**Hand-over after the visit to the welding-supply chain: acetylene cylinder regulator**

They rent acetylene cylinders to repair shops and site welders, and want their own single-cylinder gas pressure regulator, 10,000 a year.

- **Pressure:** a full cylinder holds 18 bar, and up to 25 bar in the sun. Working pressure is set from zero to 1.5 bar, and never above 1.5. A setting may drift by 0.1 bar at most as the cylinder falls from 25 to 3 bar. Flow: 1 m³/h.
- **Handling:** the full setting range takes at least six turns, under 1 N m, in gloves. Gas must start and stop within three turns without disturbing the setting. Rough hands put 4 N m on the setting control and 2.5 N m on the start-stop control.
- **Safety:** if the regulating part leaks, the low side must vent by itself between 2 and 3 bar, away from the user, and close again. Metals that touch the gas: under 70% copper, no silver.
- **Connections:** cylinder valve CGA 300, 0.825-14 NGO right-hand. Hose 6.3 mm, on a G3/8 left-hand connection to EN 560. Cylinder and working pressure show on two gauges facing the user. Their depots stock 63 mm spares with G1/4 threads, and these must fit.
- **Room:** it sits in the trolley's guard, 260 mm high, 240 wide and 80 deep. Mass under 1.9 kg, since it hangs on the valve.
- **Abuse:** dust, rain, and a 150 N tug on the hose.
- **Cost:** 30 euros ex works, tested.

The maker is a mid-sized gas and water fittings firm. It has sawing, turning, milling, presswork, injection moulding, polishing, assembly and leak testing. It buys from foundries, forges, die casters, extruders, spring and rubber makers, sintering firms, platers, instrument suppliers and fastener stockists.

# The design

**Holding 1.5 bar while the cylinder empties**

The drift limit settles the heart of the regulator. Cylinder pressure pushes the valve shut, so as the cylinder empties the setting creeps up. With a 2.5 mm seat (4.9 mm²), a fall from 25 to 3 bar releases 4.9 × 2.2 = 10.8 N. On a diaphragm of 43 mm effective diameter (1,452 mm²) that is 0.07 bar, inside the 0.1 allowed. A 30 mm diaphragm would drift 0.15 bar, and a 4 mm seat on my diaphragm 0.19. A second stage would nearly remove the drift, but it adds another valve, diaphragm and spring, which 30 euros doesn't invite. I stay with one stage.

The seat is still big enough. The poppet's 1.5 mm pin leaves 3.1 mm² of it open. With 3 bar in the cylinder and a low setting the flow is sonic: 0.7 × 3.1 mm² × 0.4 MPa × 0.656 / 303 m/s = 1.9 g/s, or about 6 m³/h. One cubic metre an hour needs only about 0.1 mm of the 1 mm lift. The 1.2 mm throttle ahead of the seat passes 2.2 m³/h by the same sum. At one cubic metre an hour it takes about 0.2 bar, and the cylinder gauge, which branches off behind it, reads that much low while gas flows.

At 1.5 bar the diaphragm carries 218 N. The load spring (2.6 mm wire, 21 mm outside, five active coils) has 14.9 N/mm and gives 228 N at the highest setting; the rest opens the poppet against its 9 N spring and the gas. The travel is 16 mm, which a Tr12 × 2 screw covers in eight turns. A spring twice as stiff would take four and miss the six asked. Friction of 0.15 in thread and tip gives about 0.34 N m.

The collar on the screw's neck stops on the bonnet at full setting, and a shim under the spring is picked so that this means 1.5 bar with 3 bar at the inlet and the outlet shut. Picked on a full cylinder, it would let the stop give about 1.55 bar once the cylinder is down to 3 bar. Backed out, the screw has one slack turn. The button follows it to the bonnet's floor, the spring comes free and the valve shuts. An end collar of 14 mm hexagon bar, its corners turned down to 15 mm to run free in the bonnet's 17 mm recess, keeps the screw in. It is screwed and glued onto the screw's end from inside the bonnet, with a left-hand M8 × 1 thread that backing out tightens. At 4 N m it holds about 1.9 kN, which with the twist makes about 80 MPa in the 6.5 mm relief of that thread. A circlip would give way at roughly 2 N m.

The poppet is turned brass and closes on an acetal seat. A screwed holder clamps the seat over an O-ring squeezed from 1.5 to 1.2 mm. The diaphragm is 2 mm chloroprene, its rim squeezed to 1.6 mm by the bonnet, with a slip ring between them so that turning the bonnet doesn't drag the rubber. A drawn steel dish carries the spring. It sits on the air side, zinc plated against the damp.

**Seven threaded openings on one body**

The guard is 80 mm deep. If the bonnet pointed at the user, screw, bonnet and bowl alone would take about 115 mm. So the bonnet hangs down, the gauges stand on top, the inlet points left and the outlet branches right. The bowl then sets the depth, 72 mm. The gauges lean out 7 degrees, which puts their centres 85 mm apart and leaves 22 mm between the 63 mm gauges.

This layout also puts every arm in one plane, and that plane is the parting line of a hot forging in CW617N brass. Milled from a block of 128 × 77.5 × 72 mm, the body would start as about 6 kg of brass, which the cost aim rules out. The forging carries 1 mm of stock on its machined ends and blends at the roots, and the gas ways are straight drillings that meet inside. Bonnet and T-screw are forged in the same alloy. Stem, nuts, nipple, barb, gland, end collar and the small brass valve pieces are turned from C360 bar.

The inlet stem screws into the body on a rubber washer and carries a captive nut, a polyamide washer and a sintered stainless filter, so cylinder dust stops before the seat. The outlet thread is on a screwed-in nipple. Beside that thread the bowl comes within about 19 mm of its axis, which leaves poor room to cut an outside thread on the forging.

**Stopping the flow, and venting a leak**

Starting and stopping with the T-screw would lose the setting, so the branch has its own valve. A spindle cone closes a 4 mm drilling and opens fully in 2.5 turns. The die-cast zinc knob sits on a 5 mm square.

For a leaking seat I choose a spring-loaded relief valve in the tower, since a bursting disc would not close again. The spring gives 12.7 N on a lip of 8.4 mm mean diameter (55.4 mm²), so the rubber pad lifts at 2.3 bar. At its full 1.5 mm lift it holds 2.7 bar. With 11.7 N, a spring 10% weak would already lift at 1.9. The gas leaves through two 5 mm holes at the back, which also drain rain. The cap screws home on its flange, so nobody can tighten it to raise the pressure.

With the poppet stuck wide open on a 25 bar cylinder, the seat alone would let in about 12 g/s, for which I estimate 3.8 bar on the low side. So the inlet stem's bore ends in a 1.2 mm throttle, which lets in 0.7 × 1.13 mm² × 2.6 MPa × 0.656 / 303 m/s = 4.5 g/s. By the same estimate the open relief valve passes 12 × 4.0 / 4.8 = 10 g/s at 3 bar, so the low side stays below that.

**Two gauges that must face forward**

A threaded gauge stops wherever its thread ends. Each one therefore seals on a bought aluminium ring that works from 3.1 down to 1.7 mm high, more than the 1.337 mm pitch, so any dial can be turned to the front.

Both gauges share socket, case, window, pointer and bought movement, which serves the cost aim. Only tube and dial differ. The dials carry figures in bar, in the same grooves as the marks. The longest mark stands at the highest pressure allowed, 25 bar on one and 1.5 on the other; at 26, one division on, the first would promise more than the rating. By estimate each tube opens 5.5 degrees at full scale and moves the link's pin 3.06 mm, and the 10:1 movement makes 270 degrees of it. The 40 bar tube has a 0.35 mm wall. At 2.5 bar it would open only 0.34 degrees, so the low tube has a 0.1 mm wall. A 0.3 mm throttle in each socket limits the escape if a tube splits. Cases are drawn aluminium, windows moulded polycarbonate.

**Putting it together**

Gauges are soldered, assembled and calibrated first. The nipple goes into the body, then, through the bowl, guide, closing spring, poppet, O-ring, seat and holder. Diaphragm, slip ring, load spring, shim and button follow, and the bonnet closes them in with its screw and end collar already fitted. Inlet, relief valve, shut-off and hose barb come next, and the gauges and red dot last. Every regulator is tested with nitrogen, and the shim changed if the stop doesn't give 1.5 bar with 3 bar at the inlet and the outlet shut.

**Against the brief**

- Room: met. 234 mm high with the screw right out, 212 wide with the inlet nut forward and the knob open, 72 deep.
- Mass: met, 1.69 kg by adding up the pieces.
- 25 bar inlet: met by calculation in the brass, with about 4 MPa in the inlet arm and 13 MPa in the 0.85 mm wall at the inlet nose's groove. The cylinder gauge's tube is to be proof tested.
- Never above 1.5 bar: met, as the shim is picked with 3 bar at the inlet and the outlet shut, where the stop gives most. The price is about 1.45 bar on a full cylinder: is that enough for the buyer?
- Drift: met, 0.07 bar.
- 1 m³/h: seat and throttle pass it; the loss in filter and drillings is to be tested.
- Setting: met, eight turns and about 0.34 N m. That is about 7 N at each end of the 50 mm wings; the grip in gloves is to be tried. The rough hand's 4 N m is met by calculation, inward with about 36 MPa from pull and twist in the screw's 9.4 mm thread relief, and backward with about 80 MPa behind the end collar's thread.
- Start and stop: met, 2.5 turns. At 2.5 N m the spindle's square sees about 96 MPa; wear of the brass seat is to be tested.
- Venting: not shown yet. On the lip's mean diameter it lifts at 2.3 bar with a nominal spring, about 2.1 if it is 10% weak, and holds just under 3 at full lift if it is 10% strong. Both ends are close and the diameter on which the lip seals is a guess: at its 8.8 mm edge the weak spring would lift at 1.9, and at its 8 mm bore the strong one would hold 3.2 at full lift. The lip must get narrower and the spring's tolerance closer, and the pressures at first and full lift are then to be tested. The low gauge must then stand 3 bar, which needs a proof test. It vents backward and recloses.
- Metals: met. Wetted brass has at most 63% copper, and the solder has no silver. The movement and link are brass with about 70% copper, but lie outside the gas.
- Hose tug: strength met by calculation in the barb, with 136 MPa. With the tug at its worst angle there is about 171 MPa bending at the inlet stem's thread relief, where drawn brass typically yields near 300. The pull from tightening the stem comes on top, so its torque and the joint stress have to be worked out before release. A tug toward the user also twists the inlet joints with about 9 N m; whether they hold is to be tested, and so is the grip of the 6.3 mm hose on the barb's 7.6 and 9.2 mm crests.
- Connections: G1/4 and G3/8 met. The inlet thread is right, but sealing of its nose and washer on a CGA 300 valve is to be tested.
- Dust and rain: filter and drain holes are there; to be tested.
- Cost: not costed. The forged body, single stage and shared gauge parts serve it.

Some weak spots remain. Whether throttle and relief valve hold the low side under 3 bar with the poppet stuck wide open is to be tested, and so is the 1 m³/h from a 3 bar cylinder. If the T-screw is forced out past its end collar, the spring is unloaded and the valve shut. The union nut is only about 1.1 mm thick at its thread relief; what tightening and the hose tug do to it there is still to be calculated. The soft aluminium pointer yields a little as it is pressed on.

design.py (build123d, millimetres) builds the pieces and their assembly, and ends with product, the parts list, where each made piece names the folder of its shop programs. Its other words: bodies: what moves as one, the first standing still; joins: how the copies of a body hold; joints: a tree, each at 0 in the pose drawn; holds_by: the pair that keeps a setting, or hand, or load; stops: copies that meet at the end of a range; loops: pins that close a linkage; couples: gears, screws, belts and cables; followers: pushed along until they touch; springs: their two ends; order: each copy with the way it comes from, and how far; show: about six seconds of the product at work; stands: false if it is held, hung or bolted down; mounted: what a wall, door or bench holds; set: formed after fitting; yearly: how many are made in a year; spec: the ratings, loads, sizes and flows of such a product; lead: screwed in along its way. Part 1 of 2:

FILE: design.py
"""Single-stage acetylene cylinder regulator: 25 bar in, 0 to 1.5 bar out."""
from functools import cache
from math import acos, asin, atan2, cos, degrees, radians, sin, tan

from build123d import *


# Threads: major diameter, pitch
G14 = (13.16, 1.337)  # G1/4, ISO 228: gauge ports and inlet stem
G38 = (16.66, 1.337)  # G3/8 left-hand, EN 560 fuel gas hose connection
CGA300 = (20.96, 1.814)  # 0.825-14 NGO right-hand, the thread of the CGA 300 acetylene cylinder valve
SCREW_M, SCREW_ROOT, NUT_CORE, NUT_ROOT, SCREW_TOOL = (12, 2), 9.5, 10, 12.5, 0.65  # Tr12 x 2, ISO 2904
BONNET_M, HOLDER_M, CAP_M, GLAND_M, SPINDLE_M, NIPPLE_M = (64, 1.5), (12, 1), (18, 1), (14, 1), (8, 1), (12, 1)
STUD_M, KNOB_M, CASE_M, MOVEMENT_M, DIAL_M, LINK_M, THROTTLE_M = (6, 1), (4, 0.7), (3, 0.5), (2, 0.4), (1.6, 0.35), (1.6, 0.35), (3.5, 0.5)

# Body, from the middle of the bowl's rim
RIM_Z = 90
BOWL_D, BOWL_H, RIM_CHAMFER, STEP_D, STEP_H = 72, 16, 1, 54, 23
TOWER_D, TOWER_H, WEB_T, WEB_H, WEB_DEPTH = 24, 77.5, 10, 39.5, 25
INLET_X, INLET_Z, INLET_D, INLET_L, BAND_L, BAND_W, BAND_AF = -59, 34, 21, 29, 25, 8, 22.5
GAUGE_X, GAUGE_Z, GAUGE_LEAN, BOSS_D, BOSS_L = 37, 66, 7, 21.5, 16
ARM_D, ARM_L, ARM_LEAN, BLEND, TIGHT_BLEND = 18.5, 39, 15, 2, 1.5
BRANCH_X, BRANCH_Z, BRANCH_RISE, BRANCH_D, BRANCH_HEAD, BRANCH_L, BRANCH_ROOT_D = 63, 43, 30, 22, 13, 42, 16
OUTLET_BACK, OUTLET_L, RIB_D, RIB_OFFSET, RIB_END = 22, 17, 7, 10, 44
OUTLET_D = 16
STOCK = 1  # forged on every face that is machined
BONNET_DEPTH, LEDGE_Z, CHAMBER_D, CHAMBER_TOP_D, CEILING_Z = 6.4, 11.5, 52, 42, 19.5
HOLDER_TAP, SEAL_Z, VALVE_D, VALVE_Z, GUIDE_D, GUIDE_Z = 27, 29, 7, 39, 5, 43.5
STEM_SCREWED, GAUGE_SCREWED, MAIN_WAY, SIDE_WAY = 17, 10.5, 4, 3
PORT_WASHER, SEAL_T, SEAL_SQUEEZED = (11, 5.2), 3, 2.4  # 80 Shore A, on the floor of the inlet port
# A gauge's profile ring is 3.2 high when new, and seals from 3.1 down to 1.7: over a whole turn, in which the dial is faced forward.
GAUGE_SEAL, GAUGE_SEAL_T, SPIGOT_ROOM = (11, 5.5), 2.4, (5.5, 3)
FACE_ORING, FACE_GAP = (8, 1.5), 1.2  # behind the seat and the outlet nipple
LIP_D, LIP_BORE, LIP_Z, LIP_H, LIP_HOLE, CAP_TAP, CAP_SEAT_D = 8.8, 8, 59, 1.5, 8, 8.5, 21
RELIEF_WAY_X, RELIEF_LEAN, RELIEF_WAY_L, RELIEF_BORE, RELIEF_VENT_Z = 15, 18.5, 36.5, 5, 60.5
GLAND_TAP, GLAND_DEPTH, SPINDLE_BORE, LEAD_IN_D, SHUT_SEAT = 9.5, 11, 9, 10, 27
NIPPLE_TAP, NIPPLE_DEPTH = 9.5, 11

# Inlet, from the end of the body's arm
STEM_D, STEM_L, STEM_AF, FLATS_AT, FLATS_L = 16, 47, 12, 6, 11
HEAD_D, HEAD_L, NOSE_D, NOSE_L = 18.8, 8.5, 11.5, 3.5
STEM_BORE, NECK_BORE, BORE_STEP, FILTER_D, FILTER_L, NOSE_GROOVE_D = 7, 5, 15, 8.5, 3, 10.7
INLET_THROTTLE, THROTTLE_WEB = 1.2, 3  # at the stem's inner end, so that the relief valve copes with a poppet stuck open
WASHER_D, WASHER_T = 15.5, 1.5
WASHER_BORE, NUB_W, NOSE_GROOVE_W, NOSE_RAMP = 12.2, 2.5, 1.7, 1.2
NUT_AF, NUT_L, NUT_WALL, NUT_AT = 30, 24, 4, 25

# Regulating valve and diaphragm
LIFT, FREE_PLAY = 1, 0.5  # with the screw slack, the stud stands clear of the poppet's pin
SEAT_D, SEAT_T, SEAT_H, SEAT_BORE = 10.8, 1.5, 3.2, 2.5
HOLDER_AF, HOLDER_HEAD, HOLDER_CROSS, CROSS_Z, PIN_GUIDE, PIN_HOLE = 14, 4.5, 2, 2.6, 2, 1.7
PIN_D, POPPET_D, POPPET_SHOULDER, TAIL_D, TAIL_END = 1.5, 6, 2.5, 3, 12
GUIDE_FLANGE, GUIDE_L = 1, 4.5
RUBBER_D, RUBBER_T, RUBBER_SQUEEZED, RUBBER_HOLE = 59, 2, 1.6, 8
WAVE_D, WAVE_W, WAVE_H = 43, 8, 1.5  # the diaphragm works with the diameter of its wave
PLATE_D, PLATE_T, PLATE_R, RING_T = 38, 1, 3, 1
STUD_AF, STUD_HEAD, STUD_L = 14, 2, 10.5

# Bonnet and T-screw
HEX_AF, HEX_L, HEX_TURN, DOME_H = 28, 16, -20, 4
BONNET_L, BARREL_D, BARREL_END_D, TIP_D, TAPER_L = 55, 27.5, 26, 22, 13
FLANGE_FLOOR, HEX_BORE, SPRING_BORE, KEEP_BORE, VENT_D = 2.5, 24, 22, 17, 2.5
BUTTON_Z, BUTTON_D, BUTTON_T, PILOT_D, PILOT_H, DIMPLE_D = -38.5, 21.5, 3, 14, 4.5, 9
SHIM, SHIM_T = (21, 15), 1.5  # DIN 988, from 0 to 3 thick: picked so that the screw's stop gives 1.5 bar with 3 bar at the inlet and the outlet shut
WING_SPAN, WING_H, WING_T, HUB_D, NECK_D, NECK_L = 50, 13, 5, 11.5, 11, 6
BALL_R, RELIEF_W, STOP_D, SLACK_TURNS = 3.4, 2, 13, 1  # the end collar's thread passes over the ball
KEEP_M, KEEP_Z, KEEP_L, KEEP_AF, KEEP_D, KEEP_RELIEF = (8, 1), 45, 5.5, 14, 15, 1.5  # end collar, left-hand: backing out tightens it

# Springs: wire, outside diameter, active coils, preload in mm (negative: slack). On the screw's stop the load spring (14.9 N/mm)
# gives 228 N: 10 N open the poppet against its spring (9 N) and a 3 bar cylinder, and the rest balances 1.5 bar. The screw's slack
# turn unloads it with any shim. The relief spring (1.4 N/mm, 12.7 N) lifts at 2.3 bar, and is fully open at 2.7.
LOAD_SPRING, CLOSING_SPRING, RELIEF_SPRING = (2.6, 21, 5, -0.2), (0.7, 5.5, 3, 1.4), (0.8, 9, 4.5, 8.8)

# Relief valve
PAD_D, PAD_T, PAD_BITE, PAD_POCKET = 10.5, 2, 0.2, 1.5  # 50 Shore A
PLUNGER_D, PLUNGER_T, PLUNGER_HUB, PLUNGER_STEM_D, PLUNGER_L, RELIEF_LIFT = 12.5, 2.5, 1, 4, 16.5, 1.5
CAP_FLANGE, CAP_T, SLEEVE_D, CAP_PIN_D, CAP_PIN_R, CAP_PIN_DEPTH = 1.5, 6.5, 7, 2.5, 5.5, 3

# Shut-off valve, from the end of the branch
OPEN_TURNS, GLAND_AF, GLAND_HEAD, GLAND_L = 2.5, 17, 3, 10
CONE_D, COLLAR_L, GROOVE_D, GROOVE_W, ORING = 5.5, 6, 6.6, 2.1, (6.5, 1.5)
SQUARE, SQUARE_AT, SQUARE_L = 5, 6, 7.5
KNOB_D, KNOB_AT, KNOB_TOP, KNOB_CROWN_D, KNOB_WALL, KNOB_HUB_D = 28.5, 0.5, 16.5, 26, 2, 10
GRIPS, GRIP_W, GRIP_H, GRIP_L = 12, 2.6, 1, 12

# Outlet, from the end of the body's boss
NIPPLE_L, NIPPLE_BORE, NIPPLE_AF, NIPPLE_FLATS = 12.5, 5, 14, 4
CONE_MOUTH, CONE_END, CONE_ANGLE, NOSE_R, NOSE_TIP = 12, 8, 45, 5.5, 3.5  # EN 560 cone and ball nose
CRUSH = 0.03  # the nut beds the ball nose into the cone along one circle, which seals metal on metal
UNION_AF, UNION_AT, UNION_L, UNION_WALL = 19, 4.5, 15, 2.5
BARB_END, BARB_D, BARB_COLLAR_D, BARB_COLLAR_T = 59, 7.2, 14, 2.5  # for 6.3 mm hose
BARBS = ((9.2, 36, 44), (7.6, 52.5, 59))  # crest diameter, crest, foot

# Gauge, from the dial's axis: y up, z toward the reader
GAUGE_RISE, GAUGE_D = 44.5, 63
SOCKET, SOCKET_TOP, SOCKET_END, SOCKET_NECK_D, SOCKET_NECK_L = 14, -12.5, -42, 10.5, 3
SEAL_D, SPIGOT_D, SPIGOT_L = 9.5, 5, 2  # EN 837 G1/4 B spigot
SOCKET_BORE, SOCKET_BORE_END, TUBE_WAY = 3, -25.5, (1.5, 4)
THROTTLE_L, THROTTLE_TAP, THROTTLE_HOLE = 4, 5.5, 0.3  # under the 0.1 mm2 that ISO 5171 allows
CASE_D, CASE_T, CASE_BACK, CASE_FRONT, CASE_R = 62, 1.2, -11.2, 8, 3.6
WINDOW_H, WINDOW_T, SKIRT_L, SKIRT_BORE = 5, 1.6, 8, 56.8
CATCH_W, CATCH_Z, CATCH_H, CATCH_OUT, CATCH_PLAY = 6, 0.5, 1.8, 0.45, 0.3
DIAL_D, DIAL_T, DIAL_HOLE, SWEEP, TICK_R, TICK_VEE = 55.5, 1, 4, 270, 26, 60
POINTER_L, POINTER_T, POINTER_Z, POINTER_HUB, POINTER_TAIL, POINTER_TAIL_W = 26.5, 0.8, 9.5, 6, 11.5, 7.5
DIAL_SCREWS = [(x, -15.5) for x in (-5, 5)]
MOVEMENT_SCREWS = [(x, -14.5) for x in (-4, 4)]
CASE_SCREWS = [(x, -20) for x in (-3.75, 3.75)]
CASE_VENT_D, CASE_VENT_Y = 6, 14
# 40 and 2.5 bar open the two tubes by 5.5 degrees, which moves the tip 3 mm.
TUBE_R, TUBE_ARC, TUBE_W, TUBE_H, TUBE_CORNER, TUBE_LEAD, TUBE_TAIL = 23.5, 245, 2, 7, 0.95, 7, 4
HIGH_WALL, LOW_WALL, SOLDER_GAP, TUBE_FLEX = 0.35, 0.1, 0.05, 5.5
END_W, END_H, END_L, END_POCKET, END_PIN = 4, 11, 7.5, 3, 5.5
MODULE, PINION_TEETH, SECTOR_TEETH, SECTOR_WAY, SECTOR_ARM, ARBOR_D = 0.2, 12, 120, -45, 5.8, 1.5
ARBOR_TAPER_Z, ARBOR_END, ARBOR_TAPER = 8.9, 10.8, 1 / 20  # the movement's seat for the pointer
LINK_W, LINK_T, LINK_PIN_D, LINK_PIN_L, LINK_TAP = 5, 0.6, 2.5, 0.8, 3.5  # the link runs on the shoulder of a DIN 923 screw
STOP_PIN_D, STOP_PIN_L = 1.4, 4
DOT_D, DOT_Z = 13, 59.5

SUB, FLIP = Mode.SUBTRACT, Rot(180, 0, 0)


def polar(r, angle):
    return Vector(r * cos(radians(angle)), r * sin(radians(angle)))


def port(at, lean):
    """The mouth of a port: z points out of it, leaning from the upright toward +x."""
    return Location(at, (0, lean, 0))


def along(place, z):
    return (place * Pos(0, 0, z)).position


TOWER = Pos(0, 0, TOWER_H)
INLET = port((INLET_X, 0, INLET_Z), -90)
HIGH_PORT, LOW_PORT = (port((side * GAUGE_X, 0, GAUGE_Z), side * GAUGE_LEAN) for side in (-1, 1))
BRANCH = port((BRANCH_X, 0, BRANCH_Z), 90 - BRANCH_RISE)
OUTLET = port(along(BRANCH, -OUTLET_BACK), 180 - BRANCH_RISE) * Pos(0, 0, OUTLET_L)
RELIEF_WAY = port((RELIEF_WAY_X, 0, CEILING_Z), 180 - RELIEF_LEAN)
RELIEF_VENTS = [Rot(0, 0, a) * Pos(0, TOWER_D / 2, RELIEF_VENT_Z) * Rot(-90, 0, 0) for a in (-30, 30)]  # away from the user; they also drain the tower
# Tapped ports: mouth, thread, depth of thread, depth of floor
INLET_DEPTH, PORT_DEPTH = STEM_SCREWED + SEAL_SQUEEZED, GAUGE_SCREWED + GAUGE_SEAL_T
PORTS = [(INLET, G14, STEM_SCREWED, INLET_DEPTH), *[(place, G14, GAUGE_SCREWED, PORT_DEPTH) for place in (HIGH_PORT, LOW_PORT)],
         (BRANCH, GLAND_M, GLAND_TAP, GLAND_DEPTH), (OUTLET, NIPPLE_M, NIPPLE_TAP, NIPPLE_DEPTH)]
# The small drillings: mouth, diameter, from, to
WAYS = [(INLET, MAIN_WAY, INLET_DEPTH, -INLET_X - 2), (HIGH_PORT, SIDE_WAY, PORT_DEPTH, 32), (LOW_PORT, SIDE_WAY, PORT_DEPTH, 41),
        (BRANCH, MAIN_WAY, SHUT_SEAT, 53), (OUTLET, MAIN_WAY, NIPPLE_DEPTH, OUTLET_L - 1), (RELIEF_WAY, RELIEF_BORE, -1, RELIEF_WAY_L),
        *[(vent, RELIEF_BORE, -0.5, 4.5) for vent in RELIEF_VENTS]]

PLATE_Z = LEDGE_Z - RUBBER_SQUEEZED - PLATE_T
PLATE_RIM = FLANGE_FLOOR + FREE_PLAY - PLATE_Z
FLANGE_T = LEDGE_Z - RUBBER_SQUEEZED - RING_T
HOLDER_Z, SEAT_BASE = CEILING_Z - HOLDER_HEAD, SEAL_Z - FACE_GAP - SEAT_T
HOLDER_L, SEAT_Z = SEAT_BASE - HOLDER_Z, SEAT_BASE + SEAT_H
PIN_L = SEAT_Z - LEDGE_Z - STUD_HEAD - FREE_PLAY
DIMPLE_H = DIMPLE_D / 2 / tan(radians(59))
BALL_Z = RIM_Z + BUTTON_Z + DIMPLE_H - BALL_R / sin(radians(59))
SLACK_TRAVEL = SLACK_TURNS * SCREW_M[1]
BUTTON_FLOOR = BUTTON_Z - SLACK_TRAVEL  # the button follows the screw all the way back
KEEP_FLOOR = KEEP_Z - SLACK_TRAVEL - RIM_Z
NECK_Z, BONNET_TURN = WING_H + NECK_L, HEX_TURN - 30
SCREW_START = NECK_Z + RELIEF_W / 2  # the middle of each groove, on the piece's +x side
NUT_START = SCREW_START + SCREW_M[1] * (6.5 + BONNET_TURN / 360) - RIM_Z
PLUNGER_Z = LIP_Z - PAD_BITE + PAD_T - PAD_POCKET
SLEEVE_END = PLUNGER_Z + PLUNGER_T + PLUNGER_HUB + RELIEF_LIFT - TOWER_H
LOAD_L = PLATE_Z - BUTTON_Z - BUTTON_T - SHIM_T
CLOSING_L = VALVE_Z - GUIDE_FLANGE - SEAT_Z - POPPET_SHOULDER
RELIEF_L = TOWER_H - CAP_T - PLUNGER_Z - PLUNGER_T
COLLAR_Z = -GLAND_L - OPEN_TURNS * SPINDLE_M[1]
SPINDLE_TIP, SPINDLE_END, GROOVE_Z = 1 - SHUT_SEAT - MAIN_WAY / 2, KNOB_TOP + 3.5, COLLAR_Z - COLLAR_L + 1.5
CONE_APEX, CONE_FLOOR = (NIPPLE_L - (CONE_MOUTH - d) / 2 / tan(radians(CONE_ANGLE / 2)) for d in (0, CONE_END))
NOSE_Z = CONE_APEX + NOSE_R / sin(radians(CONE_ANGLE / 2)) - CRUSH
BARB_NOSE, BARB_SEAT = NOSE_Z - NOSE_TIP, UNION_AT + UNION_L - UNION_WALL
FILTER_Z, NIPPLE_SPIGOT, NIPPLE_SCREWED = STEM_L + HEAD_L - FILTER_L, NIPPLE_DEPTH - FACE_GAP, NIPPLE_TAP - 1.5
LEAD_IN_TIP = GLAND_DEPTH + LEAD_IN_D / 2 / tan(radians(30))
SEAL_Y = -GAUGE_RISE - GAUGE_SCREWED

ZERO = 90 + SWEEP / 2
POINTER_BORE = ARBOR_D - 0.07  # tight three quarters of the way along the arbor's taper
STOP_PIN = Vector(21, 1.25).rotate(Axis.Z, ZERO)
TUBE_HEADING = polar(1, TUBE_ARC - 90)
TUBE_ROOT = Plane(polar(TUBE_R, TUBE_ARC) - TUBE_HEADING * TUBE_LEAD, x_dir=polar(-1, TUBE_ARC), z_dir=TUBE_HEADING)
TUBE_PIVOT = polar(TUBE_R * sin(radians(TUBE_ARC / 2)) / radians(TUBE_ARC / 2), TUBE_ARC / 2)  # the tip swings about the arc's centroid
END_AT = Vector(TUBE_R, END_POCKET - TUBE_TAIL)
TIP_PIN, END_HOLE = END_AT - Vector(0, END_PIN), Pos(0, -END_PIN, -END_H / 2) * FLIP
RATIO = SECTOR_TEETH / PINION_TEETH
SECTOR_AT = polar(MODULE * (PINION_TEETH + SECTOR_TEETH) / 2, SECTOR_WAY)
SECTOR_ZERO = SECTOR_WAY - SWEEP / RATIO / 2
SECTOR_PIN = SECTOR_AT + polar(SECTOR_ARM, SECTOR_ZERO)
LINK = TIP_PIN - SECTOR_PIN
LINK_Z = -END_H / 2 - (LINK_PIN_L + LINK_T) / 2


def half(*corners):
    """A half section to revolve about z, from corners (r, z) or (r, z, fillet)."""
    with BuildSketch(Plane.XZ) as section:
        Polygon(*[c[:2] for c in corners], align=None)
        for r, z, radius in (c for c in corners if len(c) == 3):
            fillet(section.vertices().sort_by_distance((r, z, 0))[0], radius)
    return section.sketch


def rod(d, z0, z1, low=0, high=0, mode=Mode.ADD):
    """A round step from z0 up to z1, with chamfers at its ends."""
    r = d / 2
    corners = [(0, z0), (r - low, z0), (r, z0 + low), (r, z1 - high), (r - high, z1), (0, z1)]
    revolve(half(*dict.fromkeys(corners)), Axis.Z, mode=mode)


def hexagon(af, z0, z1):
    """A length of hexagon bar, its corners chamfered at 30 degrees."""
    r, drop = af / 2 - 0.3, (af * 0.1 + 0.3) * tan(radians(30))
    with BuildPart() as bar:
        with BuildSketch(Plane.XY.offset(z0)):
            RegularPolygon(af / 2, 6, major_radius=False)
        extrude(amount=z1 - z0)
        revolve(half((0, z0), (r, z0), (af * 0.6, z0 + drop), (af * 0.6, z1 - drop), (r, z1), (0, z1)), Axis.Z, mode=Mode.INTERSECT)
    return bar.part


def drill(place, d, start, end, point=True):
    """A hole from start to end below the mouth at place, with the drill's point or a flat floor."""
    tip = d / 2 / tan(radians(59)) if point else 0
    add(place * revolve(half((0, -start), (d / 2, -start), (d / 2, -end), (0, -end - tip)), Axis.Z, mode=Mode.PRIVATE), mode=SUB)


def core(thread):
    """The tapping drill."""
    return round((thread[0] - thread[1]) * 20) / 20


def root(thread):
    """The diameter of a male thread's relief."""
    return round(thread[0] - 1.5 * thread[1], 1)


def ring(d, bore, t):
    with BuildPart() as flat:
        with BuildSketch():
            Circle(d / 2)
            Circle(bore / 2, mode=SUB)
        extrude(amount=t)
    return flat.part


def helix(floor_d, mouth_d, start, turns):
    """Cuts the right-hand groove of the T-screw's thread, upward from start."""
    lead, floor, mouth = SCREW_M[1], floor_d / 2, mouth_d / 2
    narrow, wide = SCREW_TOOL / 2, SCREW_TOOL / 2 + abs(mouth - floor) * tan(radians(15))
    section = half((floor, -narrow), (mouth, -wide), (mouth, wide), (floor, narrow))
    turn = Solid.sweep(section.face(), Wire([Edge.make_helix(lead, lead, floor)]), is_frenet=True)
    for k in range(turns):
        add(Pos(0, 0, start + k * lead) * turn, mode=SUB)


def coil(spring, length):
    return ring(spring[1], spring[1] - 2 * spring[0], length)


def turned(place, *corners):
    return place * revolve(half(*corners), Axis.Z, mode=Mode.PRIVATE)


def blend(feature, radius=BLEND):
    """Adds the feature, with a fillet where it meets the piece."""
    add(feature)
    fillet(edges(Select.NEW), radius)


def boss(place, d, *corners):
    """A round boss below its port, with stock and draft on its end."""
    return turned(place, (0, STOCK + 1), (d / 2, STOCK, 0.5), *corners)

@cache
def body_forging():
    """Parted in the plane of its arms."""
    with BuildPart() as branch_arm:
        add(boss(BRANCH, BRANCH_D, (BRANCH_D / 2, -BRANCH_HEAD, BLEND), (BRANCH_D / 2 - 1, -BRANCH_HEAD - 2, BLEND), (BRANCH_ROOT_D / 2, -BRANCH_L), (0, -BRANCH_L)))
        blend(boss(OUTLET, OUTLET_D, (OUTLET_D / 2, -OUTLET_L), (0, -OUTLET_L)))
    inlet_arm, arms = boss(INLET, INLET_D, (INLET_D / 2, -INLET_L, 6), (0, -INLET_L)), []
    for side, place, limb, radius in ((1, LOW_PORT, branch_arm.part, TIGHT_BLEND), (-1, HIGH_PORT, inlet_arm, BLEND)):
        with BuildPart() as arm:
            add(turned(port(along(place, 1 - BOSS_L), side * ARM_LEAN), (0, 0), (ARM_D / 2, 0), (ARM_D / 2, -ARM_L), (0, -ARM_L)))
            blend(boss(place, BOSS_D, (BOSS_D / 2, -BOSS_L, TIGHT_BLEND), (0, -BOSS_L - 4)), TIGHT_BLEND)
            blend(limb, radius)
        arms.append(arm.part)
    with BuildPart() as web:
        with BuildSketch(Plane.YZ):
            with Locations((0, WEB_H - WEB_DEPTH / 2)):
                SlotOverall(WEB_DEPTH, WEB_T, rotation=90)
        extrude(amount=STEP_D / 2 + 2, both=True)
    with BuildPart() as band:  # raised along the front and back of the inlet arm
        with BuildSketch(Plane.XZ):
            with Locations((INLET_X + BAND_L / 2, INLET_Z)):
                RectangleRounded(BAND_L - 0.5, BAND_W, 2)
        extrude(amount=BAND_AF / 2, both=True, taper=4)
        fillet(band.faces().filter_by(Axis.Y).edges(), 0.6)
    with BuildPart() as body:
        revolve(half((0, -STOCK - 2), (BOWL_D / 2, -STOCK - 2), (BOWL_D / 2, BOWL_H, BLEND), (STEP_D / 2, BOWL_H + 0.5, BLEND), (STEP_D / 2, STEP_H, BLEND), (0, STEP_H + 1.5)), Axis.Z)
        for feature in (*arms, boss(TOWER, TOWER_D, (TOWER_D / 2, LEDGE_Z - TOWER_H), (0, LEDGE_Z - TOWER_H)), web.part):
            blend(feature)
        blend(turned(BRANCH * Pos(RIB_OFFSET, 0) * Rot(0, 0, 180), (0, -OUTLET_BACK), (RIB_D / 2, -OUTLET_BACK), (RIB_D / 2, -RIB_END), (0, -RIB_END)), TIGHT_BLEND)
        add(band.part)
        with BuildSketch(Plane.YZ):  # draft under the bowl
            for side in (-1, 1):
                Polygon(*[(0, -STOCK - 2), (side * BOWL_D, 2 - STOCK), (side * BOWL_D, -5), (0, -5)][::-side], align=None)
        extrude(amount=BOWL_D, both=True, mode=SUB)
    return body.part


def make_body():
    forging = body_forging()
    with BuildPart() as body:
        add(forging)
        for place, d in ((FLIP, BOWL_D), (TOWER, TOWER_D), (INLET, INLET_D), (HIGH_PORT, BOSS_D), (LOW_PORT, BOSS_D), (BRANCH, BRANCH_D), (OUTLET, OUTLET_D)):
            drill(place, d + 0.5, -STOCK - 3, 0, point=False)
        chamfer(faces().sort_by(Axis.Z)[0].edges(), RIM_CHAMFER)
        # Bowl: bonnet thread with its relief, the recess that centres diaphragm and slip ring, low-pressure chamber, valve chamber
        rod(BONNET_M[0], 0, BONNET_DEPTH, mode=SUB)
        rod(BONNET_M[0] + 0.5, BONNET_DEPTH, FLANGE_T, mode=SUB)
        rod(RUBBER_D + 0.6, FLANGE_T, LEDGE_Z, mode=SUB)
        rod(CHAMBER_D, LEDGE_Z, CEILING_Z, high=(CHAMBER_D - CHAMBER_TOP_D) / 2, mode=SUB)
        for d, z in ((HOLDER_M[0], HOLDER_TAP), (core(HOLDER_M), SEAL_Z), (VALVE_D, VALVE_Z), (GUIDE_D, GUIDE_Z)):
            rod(d, CEILING_Z, z, mode=SUB)
        # Tower: seat for the cap, and relief chamber round a raised lip
        for d, z in ((CAP_SEAT_D, TOWER_H - CAP_FLANGE), (CAP_M[0], TOWER_H - CAP_TAP), (core(CAP_M), LIP_Z - LIP_H)):
            rod(d, z, TOWER_H, mode=SUB)
        rod(LIP_D, LIP_Z - LIP_H, LIP_Z)
        drill(Pos(0, 0, LIP_Z), LIP_BORE, 0, LIP_HOLE)
        for place, thread, tapped, depth in PORTS:
            drill(place, thread[0], 0, tapped, point=False)
            drill(place, core(thread), 0, depth, point=False)
        for place in (HIGH_PORT, LOW_PORT):
            drill(place, SPIGOT_ROOM[0], 0, PORT_DEPTH + SPIGOT_ROOM[1], point=False)
        drill(BRANCH, SPINDLE_BORE, 0, SHUT_SEAT, point=False)
        add(turned(BRANCH, (0, -GLAND_DEPTH), (LEAD_IN_D / 2, -GLAND_DEPTH), (0, -LEAD_IN_TIP)), mode=SUB)  # leads the O-ring in
        for way in WAYS:
            drill(*way)
    return body.part


def make_inlet_stem():
    """Its shoulder seats on the body's arm. A ramp leads the washer over the nose into its groove."""
    face, groove, nose = STEM_L + HEAD_L, NOSE_GROOVE_D / 2, NOSE_D / 2
    foot, tip = face + NOSE_GROOVE_W, face + NOSE_L
    with BuildPart() as stem:
        rod(root(G14), -STEM_SCREWED, 0)
        rod(G14[0], 1.5 - STEM_SCREWED, -2, low=(G14[0] - root(G14)) / 2)
        rod(STEM_D, 0, STEM_L)
        rod(HEAD_D, STEM_L, face, high=1.5)
        revolve(half((0, face), (groove, face), (groove, foot), (nose, foot), (nose, tip - NOSE_RAMP), (groove, tip), (0, tip)), Axis.Z)
        rod(INLET_THROTTLE, -STEM_SCREWED, face, mode=SUB)
        drill(Pos(0, 0, face), NECK_BORE, 0, face + STEM_SCREWED - THROTTLE_WEB)
        drill(Pos(0, 0, face), STEM_BORE, 0, face - BORE_STEP)
        rod(FILTER_D, FILTER_Z, face, mode=SUB)
        rod(FILTER_D + 0.5, face, tip, mode=SUB)
        with Locations(*[(0, side * (STEM_AF + 4) / 2, FLATS_AT + FLATS_L / 2) for side in (-1, 1)]):
            Box(STEM_D, 4, FLATS_L, mode=SUB)
    return stem.part


def make_inlet_nut():
    with BuildPart() as nut:
        add(hexagon(NUT_AF, 0, NUT_L))
        rod(STEM_D + 0.3, 0, NUT_WALL, mode=SUB)
        rod(CGA300[0] + 0.5, NUT_WALL, NUT_WALL + 3, mode=SUB)
        rod(CGA300[0], NUT_WALL, NUT_L, mode=SUB)
    return nut.part


def make_inlet_washer():
    """Two nubs hold it in the groove. It bends oval as a thumb pushes it on with 25 N, or when it is pinched to take it off."""
    with BuildPart() as washer:
        add(ring(WASHER_D, WASHER_BORE, WASHER_T))
        with BuildSketch():
            with PolarLocations(NOSE_GROOVE_D / 2 + 0.05, 2):
                RectangleRounded(WASHER_T, NUB_W, 0.3, align=(Align.MIN, Align.CENTER))
        extrude(amount=WASHER_T)
    return washer.part


def make_filter():
    """Porous: its skin crushes as it is pressed in, and the gas holds it on its shoulder."""
    with BuildPart() as plug:
        rod(FILTER_D + 0.1, 0, FILTER_L)
    return plug.part


def make_seat_holder():
    """Its head is tightened on the body, and so sets the squeeze on the O-ring behind the seat."""
    with BuildPart() as holder:
        add(hexagon(HOLDER_AF, 0, HOLDER_HEAD))
        rod(root(HOLDER_M), HOLDER_HEAD, HOLDER_L)
        rod(HOLDER_M[0], HOLDER_HEAD + 1.5, HOLDER_L - 1, high=0.75)
        rod(PIN_HOLE, 0, HOLDER_L, mode=SUB)
        drill(Pos(0, 0, HOLDER_L), MAIN_WAY, 0, HOLDER_L - PIN_GUIDE)
        with Locations((0, 0, CROSS_Z)):
            Cylinder(HOLDER_CROSS / 2, HOLDER_AF, rotation=(90, 0, 0), mode=SUB)
    return holder.part


def make_seat():
    """The O-ring round its neck seals it to the body; ring and gas press it on the holder."""
    with BuildPart() as seat:
        rod(SEAT_D, 0, SEAT_T)
        rod(VALVE_D - 0.2, SEAT_T, SEAT_H, high=0.2)
        Hole(SEAT_BORE / 2)
    return seat.part


def make_poppet():
    """From the circle on which its 90 degree cone meets the seat."""
    seat, head = SEAT_BORE / 2, POPPET_D / 2
    with BuildPart() as poppet:
        rod(PIN_D, -PIN_L, 0, low=0.2)
        revolve(half((0, -seat), (head, head - seat), (head, POPPET_SHOULDER), (0, POPPET_SHOULDER)), Axis.Z)
        rod(TAIL_D, POPPET_SHOULDER, TAIL_END, high=0.3)
    return poppet.part


def make_tail_guide():
    with BuildPart() as guide:
        rod(VALVE_D - 0.3, 0, GUIDE_FLANGE)
        rod(GUIDE_D - 0.1, GUIDE_FLANGE, GUIDE_L)
        rod(TAIL_D + 0.2, 0, GUIDE_L, mode=SUB)
    return guide.part


def make_diaphragm():
    """A flat centre and rim, with a wave that bends between the plate's flat and the ledge."""
    r0, r1 = (WAVE_D - WAVE_W) / 2, (WAVE_D + WAVE_W) / 2
    with BuildPart() as diaphragm:
        with BuildSketch(Plane.XZ):
            with BuildLine():
                for z in (0, RUBBER_T):
                    Line((RUBBER_HOLE / 2, z), (r0, z))
                    ThreePointArc((r0, z), (WAVE_D / 2, z - WAVE_H), (r1, z))
                    Line((r1, z), (RUBBER_D / 2, z))
                for r in (RUBBER_HOLE / 2, RUBBER_D / 2):
                    Line((r, 0), (r, RUBBER_T))
            make_face()
        revolve(axis=Axis.Z)
    return diaphragm.part


def make_diaphragm_plate():
    """A dish: its round edge spares the rubber, and its rim stops on the bonnet."""
    r, hole = PLATE_D / 2, STUD_M[0] / 2 + 0.1
    with BuildPart() as plate:
        revolve(half((hole, 0), (hole, PLATE_T), (r, PLATE_T, PLATE_R), (r, PLATE_RIM), (r - PLATE_T, PLATE_RIM), (r - PLATE_T, 0, PLATE_R - PLATE_T)), Axis.Z)
    return plate.part


def make_stud():
    """The shoulder sets how far the nut squeezes the rubber, and the spigot centres the plate."""
    under = -RUBBER_SQUEEZED - PLATE_T
    with BuildPart() as stud:
        add(hexagon(STUD_AF, 0, STUD_HEAD))
        rod(RUBBER_HOLE, -RUBBER_SQUEEZED, 0)
        rod(STUD_M[0], under, 0)
        rod(root(STUD_M), under - 1.5, under)
        rod(STUD_M[0], -STUD_L, under - 1.5, low=0.75)
    return stud.part


def make_slip_ring():
    return ring(RUBBER_D, CHAMBER_D, RING_T)


def make_spring_button():
    with BuildPart() as button:
        rod(BUTTON_D, 0, BUTTON_T, low=0.3)
        rod(PILOT_D, BUTTON_T, BUTTON_T + PILOT_H, high=0.5)
        fillet(edges().filter_by(GeomType.CIRCLE).filter_by_position(Axis.Z, BUTTON_T - 0.1, BUTTON_T + 0.1).sort_by(SortBy.RADIUS)[0], 0.5)
        Cone(DIMPLE_D / 2, 0, DIMPLE_H, align=(Align.CENTER, Align.CENTER, Align.MIN), mode=SUB)
    return button.part


def bonnet_forging():
    """Parted at the flange; hexagon and barrel taper toward the tip."""
    flange, top, taper = BONNET_M[0] / 2 + STOCK, FLANGE_T + STOCK, TAPER_L - BONNET_L
    dish, floor, pocket = CHAMBER_D / 2 - STOCK, FLANGE_FLOOR + STOCK, SPRING_BORE / 2 - STOCK
    with BuildPart() as bonnet:
        revolve(half((0, top), (flange + 0.5, top), (flange, 0), (HEX_AF / 2, -DOME_H), (0, -DOME_H)), Axis.Z)
        for z, af in ((0, HEX_AF + 1), (-HEX_L, HEX_AF - 0.1)):
            with BuildSketch(Plane.XY.offset(z)) as flats:
                RegularPolygon(af / 2, 6, major_radius=False)
                fillet(flats.vertices(), 1.5)
        loft()
        revolve(half((HEX_AF / 2 - 0.5, -HEX_L), (HEX_AF, -HEX_L), (HEX_AF, -HEX_L + 11)), Axis.Z, mode=SUB)
        with BuildSketch(Plane.XZ):
            with BuildLine():
                Polyline((TIP_D / 2, -BONNET_L), (0, -BONNET_L), (0, -HEX_L), (BARREL_D / 2 - 0.25, -HEX_L))
                barrel = Line((BARREL_D / 2 - 0.25, -HEX_L), (BARREL_END_D / 2, taper))
                TangentArc(barrel @ 1, (TIP_D / 2, -BONNET_L), tangent=barrel % 1)
            make_face()
        revolve(axis=Axis.Z)
        revolve(half((0, top), (dish, top), (dish - 0.5, floor, 2), (pocket, floor, 3), (pocket - 1.5, 2 - HEX_L, 3), (0, 2 - HEX_L)), Axis.Z, mode=SUB)
    return bonnet.part


VENTS = [Rot(0, 0, a) * Pos(0, HEX_AF / 2, -HEX_L / 2) * Rot(-90, 0, 0) for a in (0, 60)]  # on the rear flats


def make_bonnet(threaded=True):
    """Its flat rim seats on the body round the diaphragm's recess, and so sets the squeeze."""
    r = BONNET_M[0] / 2
    with BuildPart() as bonnet:
        add(bonnet_forging())
        revolve(half((0, -BONNET_L), (r, -BONNET_L), (r, FLANGE_T - 1), (r - 1, FLANGE_T), (0, FLANGE_T)), Axis.Z, mode=Mode.INTERSECT)
        rod(CHAMBER_D, FLANGE_FLOOR, FLANGE_T, mode=SUB)
        rod(HEX_BORE, 2 - HEX_L, FLANGE_T, low=1, mode=SUB)
        rod(SPRING_BORE, BUTTON_FLOOR, FLANGE_T, mode=SUB)
        rod(KEEP_BORE, KEEP_FLOOR, 0, mode=SUB)
        rod(NUT_CORE, -BONNET_L, 0, mode=SUB)
        for vent in VENTS:
            drill(vent, VENT_D, -1, 5)
        if threaded:
            helix(NUT_ROOT, NUT_CORE - 0.2, NUT_START, 6)
    return bonnet.part


def t_screw_forging():
    """Parted in the plane of the wings; shank and tip carry stock."""
    shank, top = SCREW_M[0] / 2 + STOCK, BALL_Z + BALL_R + STOCK
    with BuildPart() as screw:
        with BuildSketch(Plane.XZ):
            with Locations((0, WING_H / 2)):
                SlotOverall(WING_SPAN, WING_H)
        extrude(amount=WING_T / 2, both=True, taper=5)
        fillet(screw.faces().filter_by(Axis.Y).edges(), 1.2)
        revolve(half((0, 0.1), (HUB_D / 2, 0.6, 1), (HUB_D / 2, WING_H), (NECK_D / 2, WING_H + 0.5), (NECK_D / 2, NECK_Z - 2),
                     (STOP_D / 2, NECK_Z - 1), (STOP_D / 2, NECK_Z + 0.5), (shank, NECK_Z + RELIEF_W), (shank, top - 1, 1.5), (0, top)), Axis.Z)
    return screw.part


def make_t_screw(threaded=True):
    """The collar on its neck stops on the bonnet at the highest setting; the end collar behind its ball keeps it in."""
    with BuildPart() as screw:
        add(t_screw_forging())
        rod(WING_SPAN, NECK_Z, RIM_Z, mode=SUB)
        rod(SCREW_ROOT - 0.1, NECK_Z, NECK_Z + RELIEF_W)
        rod(SCREW_M[0], NECK_Z + RELIEF_W, KEEP_Z, high=1.5)
        rod(root(KEEP_M), KEEP_Z, KEEP_Z + KEEP_RELIEF)
        rod(KEEP_M[0], KEEP_Z + KEEP_RELIEF, BALL_Z, high=KEEP_M[0] / 2 - BALL_R)
        with Locations((0, 0, BALL_Z)):
            Sphere(BALL_R, arc_size1=0, align=(Align.CENTER, Align.CENTER, Align.MIN))
        if threaded:
            helix(SCREW_ROOT, SCREW_M[0] + 0.2, SCREW_START, 13)
    return screw.part


def make_end_collar():
    """Screwed and glued onto the T-screw from inside the bonnet, on whose floor it stops."""
    with BuildPart() as collar:
        add(hexagon(KEEP_AF, 0, KEEP_L))
        rod(KEEP_D, 0, KEEP_L, mode=Mode.INTERSECT)  # its corners run free in the bonnet's recess
        Hole(KEEP_M[0] / 2)
    return collar.part


def make_relief_pad():
    with BuildPart() as pad:
        rod(PAD_D + 0.4, 0, PAD_T)
    return pad.part


def make_relief_plunger():
    """Its hub centres the spring."""
    with BuildPart() as plunger:
        rod(PLUNGER_D, 0, PLUNGER_T)
        rod(SLEEVE_D, PLUNGER_T, PLUNGER_T + PLUNGER_HUB, high=0.3)
        rod(PLUNGER_STEM_D - 0.1, PLUNGER_T, PLUNGER_L, high=0.8)
        rod(PAD_D, 0, PAD_POCKET, mode=SUB)
    return plunger.part


CAP_PINS = [Pos(x, 0) for x in (-CAP_PIN_R, CAP_PIN_R)]  # for the pin spanner


def make_relief_cap():
    """From the tower's top. Screwed home on its flange, it fixes pressure and lift; its sleeve guides the plunger and centres the spring."""
    with BuildPart() as cap:
        rod(CAP_SEAT_D - 0.5, -CAP_FLANGE, 0, high=0.3)
        rod(root(CAP_M), -CAP_T, 0)
        rod(CAP_M[0], -CAP_T, -CAP_FLANGE - 1.5, low=0.75)
        rod(SLEEVE_D, SLEEVE_END, -CAP_T, low=0.4)
        Hole(PLUNGER_STEM_D / 2)
        for pin in CAP_PINS:
            drill(pin, CAP_PIN_D, 0, CAP_PIN_DEPTH)
    return cap.part

def make_spindle():
    """Shut: its 90 degree cone lies on the edge of the drilling."""
    collar, square_end = COLLAR_Z - COLLAR_L, SQUARE_AT + SQUARE_L
    with BuildPart() as spindle:
        rod(CONE_D, SPINDLE_TIP, collar, low=CONE_D / 2 - 1)
        rod(SPINDLE_BORE - 0.1, collar, COLLAR_Z, low=0.3)
        add(Pos(0, 0, GROOVE_Z) * ring(SPINDLE_BORE, GROOVE_D, GROOVE_W), mode=SUB)
        rod(root(SPINDLE_M), COLLAR_Z, square_end)
        rod(SPINDLE_M[0], COLLAR_Z + 2, SQUARE_AT, high=0.3)
        with BuildSketch(Plane.XY.offset(SQUARE_AT)):
            Circle(SPINDLE_M[0] / 2)
            Rectangle(SQUARE, SQUARE, mode=SUB)
        extrude(amount=SQUARE_L, mode=SUB)
        rod(root(KNOB_M), square_end, square_end + 2)
        rod(KNOB_M[0], square_end + 2, SPINDLE_END, high=0.5)
    return spindle.part

def make_gland():
    with BuildPart() as gland:
        add(hexagon(GLAND_AF, 0, GLAND_HEAD))
        rod(root(GLAND_M), -GLAND_L, 0)
        rod(GLAND_M[0], 1.5 - GLAND_L, -1.5, low=0.75)
        Hole(SPINDLE_M[0] / 2)
    return gland.part


def make_knob():
    """From the end of the branch, like the spindle."""
    r, crown, shoulder, under = KNOB_D / 2, KNOB_CROWN_D / 2, KNOB_TOP - 2, KNOB_TOP - KNOB_WALL - 0.5
    with BuildPart() as knob:
        revolve(half((0, SQUARE_AT), (KNOB_HUB_D / 2, SQUARE_AT), (KNOB_HUB_D / 2 + 0.3, under, 0.8), (r - KNOB_WALL - 0.4, under, 0.8), (r - KNOB_WALL, KNOB_AT),
                     (r, KNOB_AT), (r - 0.25, shoulder, 0.6), (crown + 0.1, shoulder), (crown, KNOB_TOP, 0.6), (0, KNOB_TOP)), Axis.Z)
        grip = turned(Pos(r + GRIP_H - GRIP_W / 2, 0, KNOB_AT), (0, 0), (GRIP_W / 2, 0), (GRIP_W / 2 - 0.2, GRIP_L, 1), (0, GRIP_L))
        with PolarLocations(0, GRIPS):
            add(grip)
        with BuildSketch(Plane.XY.offset(SQUARE_AT)):
            Rectangle(SQUARE + 0.35, SQUARE + 0.35)
        extrude(amount=SQUARE_L + 0.5, taper=1.1, mode=SUB)
        Hole(KNOB_M[0] / 2 + 0.15)
    return knob.part


def make_outlet_nipple():
    """Its shoulder is tightened on the body's boss. Its flats take the spanner that holds it against the union nut."""
    with BuildPart() as nipple:
        rod(root(NIPPLE_M), -NIPPLE_SPIGOT, 0)
        rod(NIPPLE_M[0], -NIPPLE_SCREWED, -1.5, low=0.75)
        rod(G38[0], 0, NIPPLE_L, low=0.9, high=1.1)
        revolve(half((0, NIPPLE_L), (CONE_MOUTH / 2, NIPPLE_L), (CONE_END / 2, CONE_FLOOR), (0, CONE_FLOOR)), Axis.Z, mode=SUB)
        Hole(NIPPLE_BORE / 2)
        with Locations(*[(side * (NIPPLE_AF + 4) / 2, 0, NIPPLE_FLATS / 2) for side in (-1, 1)]):
            Box(4, G38[0], NIPPLE_FLATS, mode=SUB)
    return nipple.part


def make_union_nut():
    """The notch in its corners marks the left-hand thread."""
    inner, r = UNION_L - UNION_WALL, UNION_AF / 2
    with BuildPart() as nut:
        add(hexagon(UNION_AF, 0, UNION_L))
        revolve(half((r + 0.1, UNION_L / 2), (r + 2.1, UNION_L / 2 - 2), (r + 2.1, UNION_L / 2 + 2)), Axis.Z, mode=SUB)
        rod(G38[0], 0, inner, mode=SUB)
        rod(G38[0] + 0.2, inner - 2.5, inner, mode=SUB)
        Hole(BARBS[0][0] / 2 + 0.15)
    return nut.part


def make_hose_barb():
    """From the end of the body's boss, like the nipple in whose cone it lies."""
    (d1, crest1, foot1), (d2, crest2, foot2) = BARBS
    r, waist, neck = BARB_D / 2, 3.2, BARB_SEAT + UNION_WALL
    with BuildPart() as barb:
        with BuildSketch(Plane.XZ):
            with BuildLine():
                ball = CenterArc((0, NOSE_Z), NOSE_R, 0, -degrees(asin(NOSE_TIP / NOSE_R)))
                Polyline(ball @ 1, (0, BARB_NOSE), (0, BARB_SEAT), (NOSE_R, BARB_SEAT), ball @ 0)
            make_face()
        revolve(axis=Axis.Z)
        rod(BARB_COLLAR_D, BARB_SEAT - BARB_COLLAR_T, BARB_SEAT)
        revolve(half((0, BARB_SEAT), (d1 / 2, BARB_SEAT), (d1 / 2, neck), (r + 0.4, neck + 0.5), (r + 0.4, neck + 2.5), (r, neck + 3), (r, crest1 - 1.5), (d1 / 2, crest1 - 0.5), (d1 / 2, crest1),
                     (waist, foot1), (waist, crest2 - 1.1), (d2 / 2, crest2 - 0.5), (d2 / 2, crest2), (waist - 0.2, foot2), (0, BARB_END)), Axis.Z)
        rod(MAIN_WAY, 0, BARB_END, mode=SUB)
    return barb.part


SOCKET_AXIS = Rot(-90, 0, 0)  # z along the gauge's y
THROTTLE = Pos(0, SEAL_Y - SPIGOT_L) * Rot(90, 0, 0)
SOCKET_HOLES = ([(Pos(x, y, SOCKET / 2), DIAL_M, 4) for x, y in DIAL_SCREWS]
                + [(Pos(x, y, -SOCKET / 2) * Rot(180, 0, 0), thread, 4.5) for spots, thread in ((MOVEMENT_SCREWS, MOVEMENT_M), (CASE_SCREWS, CASE_M)) for x, y in spots])


def make_gauge_socket():
    """It is tightened on its profile ring until the dial faces forward. Its spigot takes the throttle screw."""
    with BuildPart() as socket:
        with BuildPart(mode=Mode.PRIVATE) as shank:
            rod(SOCKET_NECK_D, SOCKET_END - SOCKET_NECK_L, SOCKET_END)
            rod(G14[0], SEAL_Y + 2, SOCKET_END - SOCKET_NECK_L, low=1.1)
            rod(SEAL_D, SEAL_Y, SEAL_Y + 2)
            rod(SPIGOT_D, SEAL_Y - SPIGOT_L, SEAL_Y)
        add(SOCKET_AXIS * shank.part)
        with Locations((0, (SOCKET_TOP + SOCKET_END) / 2)):
            Box(SOCKET, SOCKET_TOP - SOCKET_END, SOCKET)
        with BuildSketch(TUBE_ROOT):
            SlotOverall(TUBE_H + 2 * SOLDER_GAP, TUBE_W + 2 * SOLDER_GAP, rotation=90)
        extrude(amount=TUBE_LEAD, mode=SUB)
        drill(TUBE_ROOT.location, TUBE_WAY[0], 0, TUBE_WAY[1])
        drill(Rot(90, 0, 0), SOCKET_BORE, SEAL_Y - SPIGOT_L, SOCKET_BORE_END)
        drill(THROTTLE, THROTTLE_M[0], 0, THROTTLE_TAP, point=False)
        for place, thread, depth in SOCKET_HOLES:
            drill(place, thread[0], 0, depth, point=False)
            drill(place, core(thread), 0, depth + 1)
    return socket.part


def make_port_washer():
    return ring(*PORT_WASHER, SEAL_T)


def bourdon_tube(wall):
    start = polar(TUBE_R, TUBE_ARC)
    with BuildPart() as tube:
        with BuildLine() as path:
            Line(TUBE_ROOT.origin, start)
            ThreePointArc(start, polar(TUBE_R, TUBE_ARC / 2), (TUBE_R, 0))
            Line((TUBE_R, 0), (TUBE_R, -TUBE_TAIL))
        with BuildSketch(TUBE_ROOT):
            RectangleRounded(TUBE_W, TUBE_H, TUBE_CORNER)
            RectangleRounded(TUBE_W - 2 * wall, TUBE_H - 2 * wall, TUBE_CORNER - wall, mode=SUB)
        sweep(path=path.wire())
    return tube.part


def make_high_tube():
    return bourdon_tube(HIGH_WALL)


def make_low_tube():
    return bourdon_tube(LOW_WALL)


def make_end_piece():
    """Caps the tube and carries the link's pin."""
    with BuildPart() as end:
        Box(END_W, END_L, END_H, align=(Align.CENTER, Align.MAX, Align.CENTER))
        with BuildSketch(Plane.XZ):
            SlotOverall(TUBE_H + 2 * SOLDER_GAP, TUBE_W + 2 * SOLDER_GAP, rotation=90)
        extrude(amount=END_POCKET, mode=SUB)
        drill(END_HOLE, LINK_M[0], 0, LINK_TAP, point=False)
        drill(END_HOLE, core(LINK_M), 0, LINK_TAP + 1)
    return end.part


def make_link():
    with BuildPart() as link:
        with BuildSketch():
            SlotCenterPoint((LINK.length / 2, 0), (0, 0), LINK_W)
            with Locations((0, 0), (LINK.length, 0)):
                Circle(LINK_PIN_D / 2 + 0.05, mode=SUB)
        extrude(amount=LINK_T)
    return link.part


def ticks(divisions, limit):
    """Angle, length and depth of each; the longest marks the highest pressure allowed."""
    return [(ZERO - SWEEP * k / divisions, 4.5 if k == limit else 3.2 if k % 5 == 0 else 2, 0.7 if k == limit or k % 10 == 0 else 0.5) for k in range(divisions + 1)]


HIGH_TICKS, LOW_TICKS = ticks(40, 25), ticks(50, 30)
HIGH_FIGURES, LOW_FIGURES = ("0", "10", "20", "30", "40"), ("0", "0.5", "1", "1.5", "2", "2.5")  # bar, evenly over the sweep
FIGURE_R, FIGURE_DEPTH, UNIT_Y = 17, 0.4, 9
# Strokes of a figure: x, y, turn, length. They stay clear of each other.
STROKES = [(0, 2, 0, 1.1), (1, 1, 90, 1.1), (1, -1, 90, 1.1), (0, -2, 0, 1.1), (-1, -1, 90, 1.1), (-1, 1, 90, 1.1), (0, 0, 0, 1.1), (0, -1.9, 90, 0.5)]
GLYPHS = {"0": (0, 1, 2, 3, 4, 5), "1": (1, 2), "2": (0, 1, 3, 4, 6), "3": (0, 1, 2, 3, 6), "4": (1, 2, 5, 6), "5": (0, 2, 3, 5, 6),
          ".": (7,), "b": (2, 3, 4, 5, 6), "a": (0, 1, 2, 3, 4, 6), "r": (4, 6)}
DIAL_HOLES = [((0, 0), DIAL_HOLE), ((STOP_PIN.X, STOP_PIN.Y), STOP_PIN_D)] + [(spot, DIAL_M[0] + 0.2) for spot in DIAL_SCREWS]


@cache
def tick(length, depth):
    """A vee groove with round ends, inward from the origin."""
    r = depth * tan(radians(TICK_VEE / 2))
    with BuildPart(mode=Mode.PRIVATE) as groove:
        with BuildSketch(Plane.YZ):
            Polygon((-r, 0), (0, -depth), (r, 0), align=None)
        extrude(amount=-length)
        with Locations((0, 0, -depth / 2), (-length, 0, -depth / 2)):
            Cone(0, r, depth)
    return groove.part


def lettering(text, middle):
    """Upright on the dial, in grooves like the marks."""
    pitch = 2.2 if "." in text else 3
    cells = [(middle.X + (n - (len(text) - 1) / 2) * pitch, GLYPHS[letter]) for n, letter in enumerate(text)]
    return [Pos(x + STROKES[k][0], middle.Y + STROKES[k][1], DIAL_T) * Rot(0, 0, STROKES[k][2]) * Pos(STROKES[k][3] / 2, 0) * tick(STROKES[k][3], FIGURE_DEPTH)
            for x, glyph in cells for k in glyph]


def dial(marks, figures):
    spots = [(text, polar(FIGURE_R, ZERO - SWEEP * n / (len(figures) - 1))) for n, text in enumerate(figures)] + [("bar", Vector(0, UNIT_Y))]
    with BuildPart() as plate:
        with BuildSketch():
            Circle(DIAL_D / 2)
            for spot, d in DIAL_HOLES:
                with Locations(spot):
                    Circle(d / 2, mode=SUB)
        extrude(amount=DIAL_T)
        add([Rot(0, 0, angle) * Pos(TICK_R, 0, DIAL_T) * tick(length, depth) for angle, length, depth in marks]
            + [stroke for text, middle in spots for stroke in lettering(text, middle)], mode=SUB)
    return plate.part


def make_high_dial():
    return dial(HIGH_TICKS, HIGH_FIGURES)


def make_low_dial():
    return dial(LOW_TICKS, LOW_FIGURES)


def make_pointer():
    w = POINTER_TAIL_W / 2
    with BuildPart() as pointer:
        with BuildSketch() as outline:
            Polygon((POINTER_L, -0.35), (POINTER_L, 0.35), (0, 1.4), (-2, 1.4), (-POINTER_TAIL, w + 0.4), (-POINTER_TAIL, -w - 0.4), (-2, -1.4), (0, -1.4), align=None)
            fillet(outline.vertices().group_by(Axis.X)[0], 2)
            Circle(POINTER_HUB / 2)
            Circle(POINTER_BORE / 2, mode=SUB)
        extrude(amount=POINTER_T)
    return pointer.part


CASE_NOTCH = SOCKET + 0.4


def cup(front):
    with BuildPart() as shell:
        revolve(half((0, CASE_BACK), (CASE_D / 2, CASE_BACK, CASE_R), (CASE_D / 2, front), (CASE_D / 2 - CASE_T, front),
                     (CASE_D / 2 - CASE_T, CASE_BACK + CASE_T, CASE_R - CASE_T), (0, CASE_BACK + CASE_T)), Axis.Z)
    return shell.part


def make_gauge_case():
    with BuildPart() as case:
        add(cup(CASE_FRONT))
        with Locations((0, -CASE_D / 2, -CASE_NOTCH / 2)):
            Box(CASE_NOTCH, 10, 20, align=(Align.CENTER, Align.CENTER, Align.MIN), mode=SUB)
        with Locations((0, 0, CATCH_Z + CATCH_H / 2)):
            Box(GAUGE_D, CATCH_W + 2 * CATCH_PLAY, CATCH_H + 2 * CATCH_PLAY, mode=SUB)
        with Locations(*CASE_SCREWS):
            Hole(CASE_M[0] / 2 + 0.2)
        with Locations((0, CASE_VENT_Y)):
            Hole(CASE_VENT_D / 2)
    return case.part
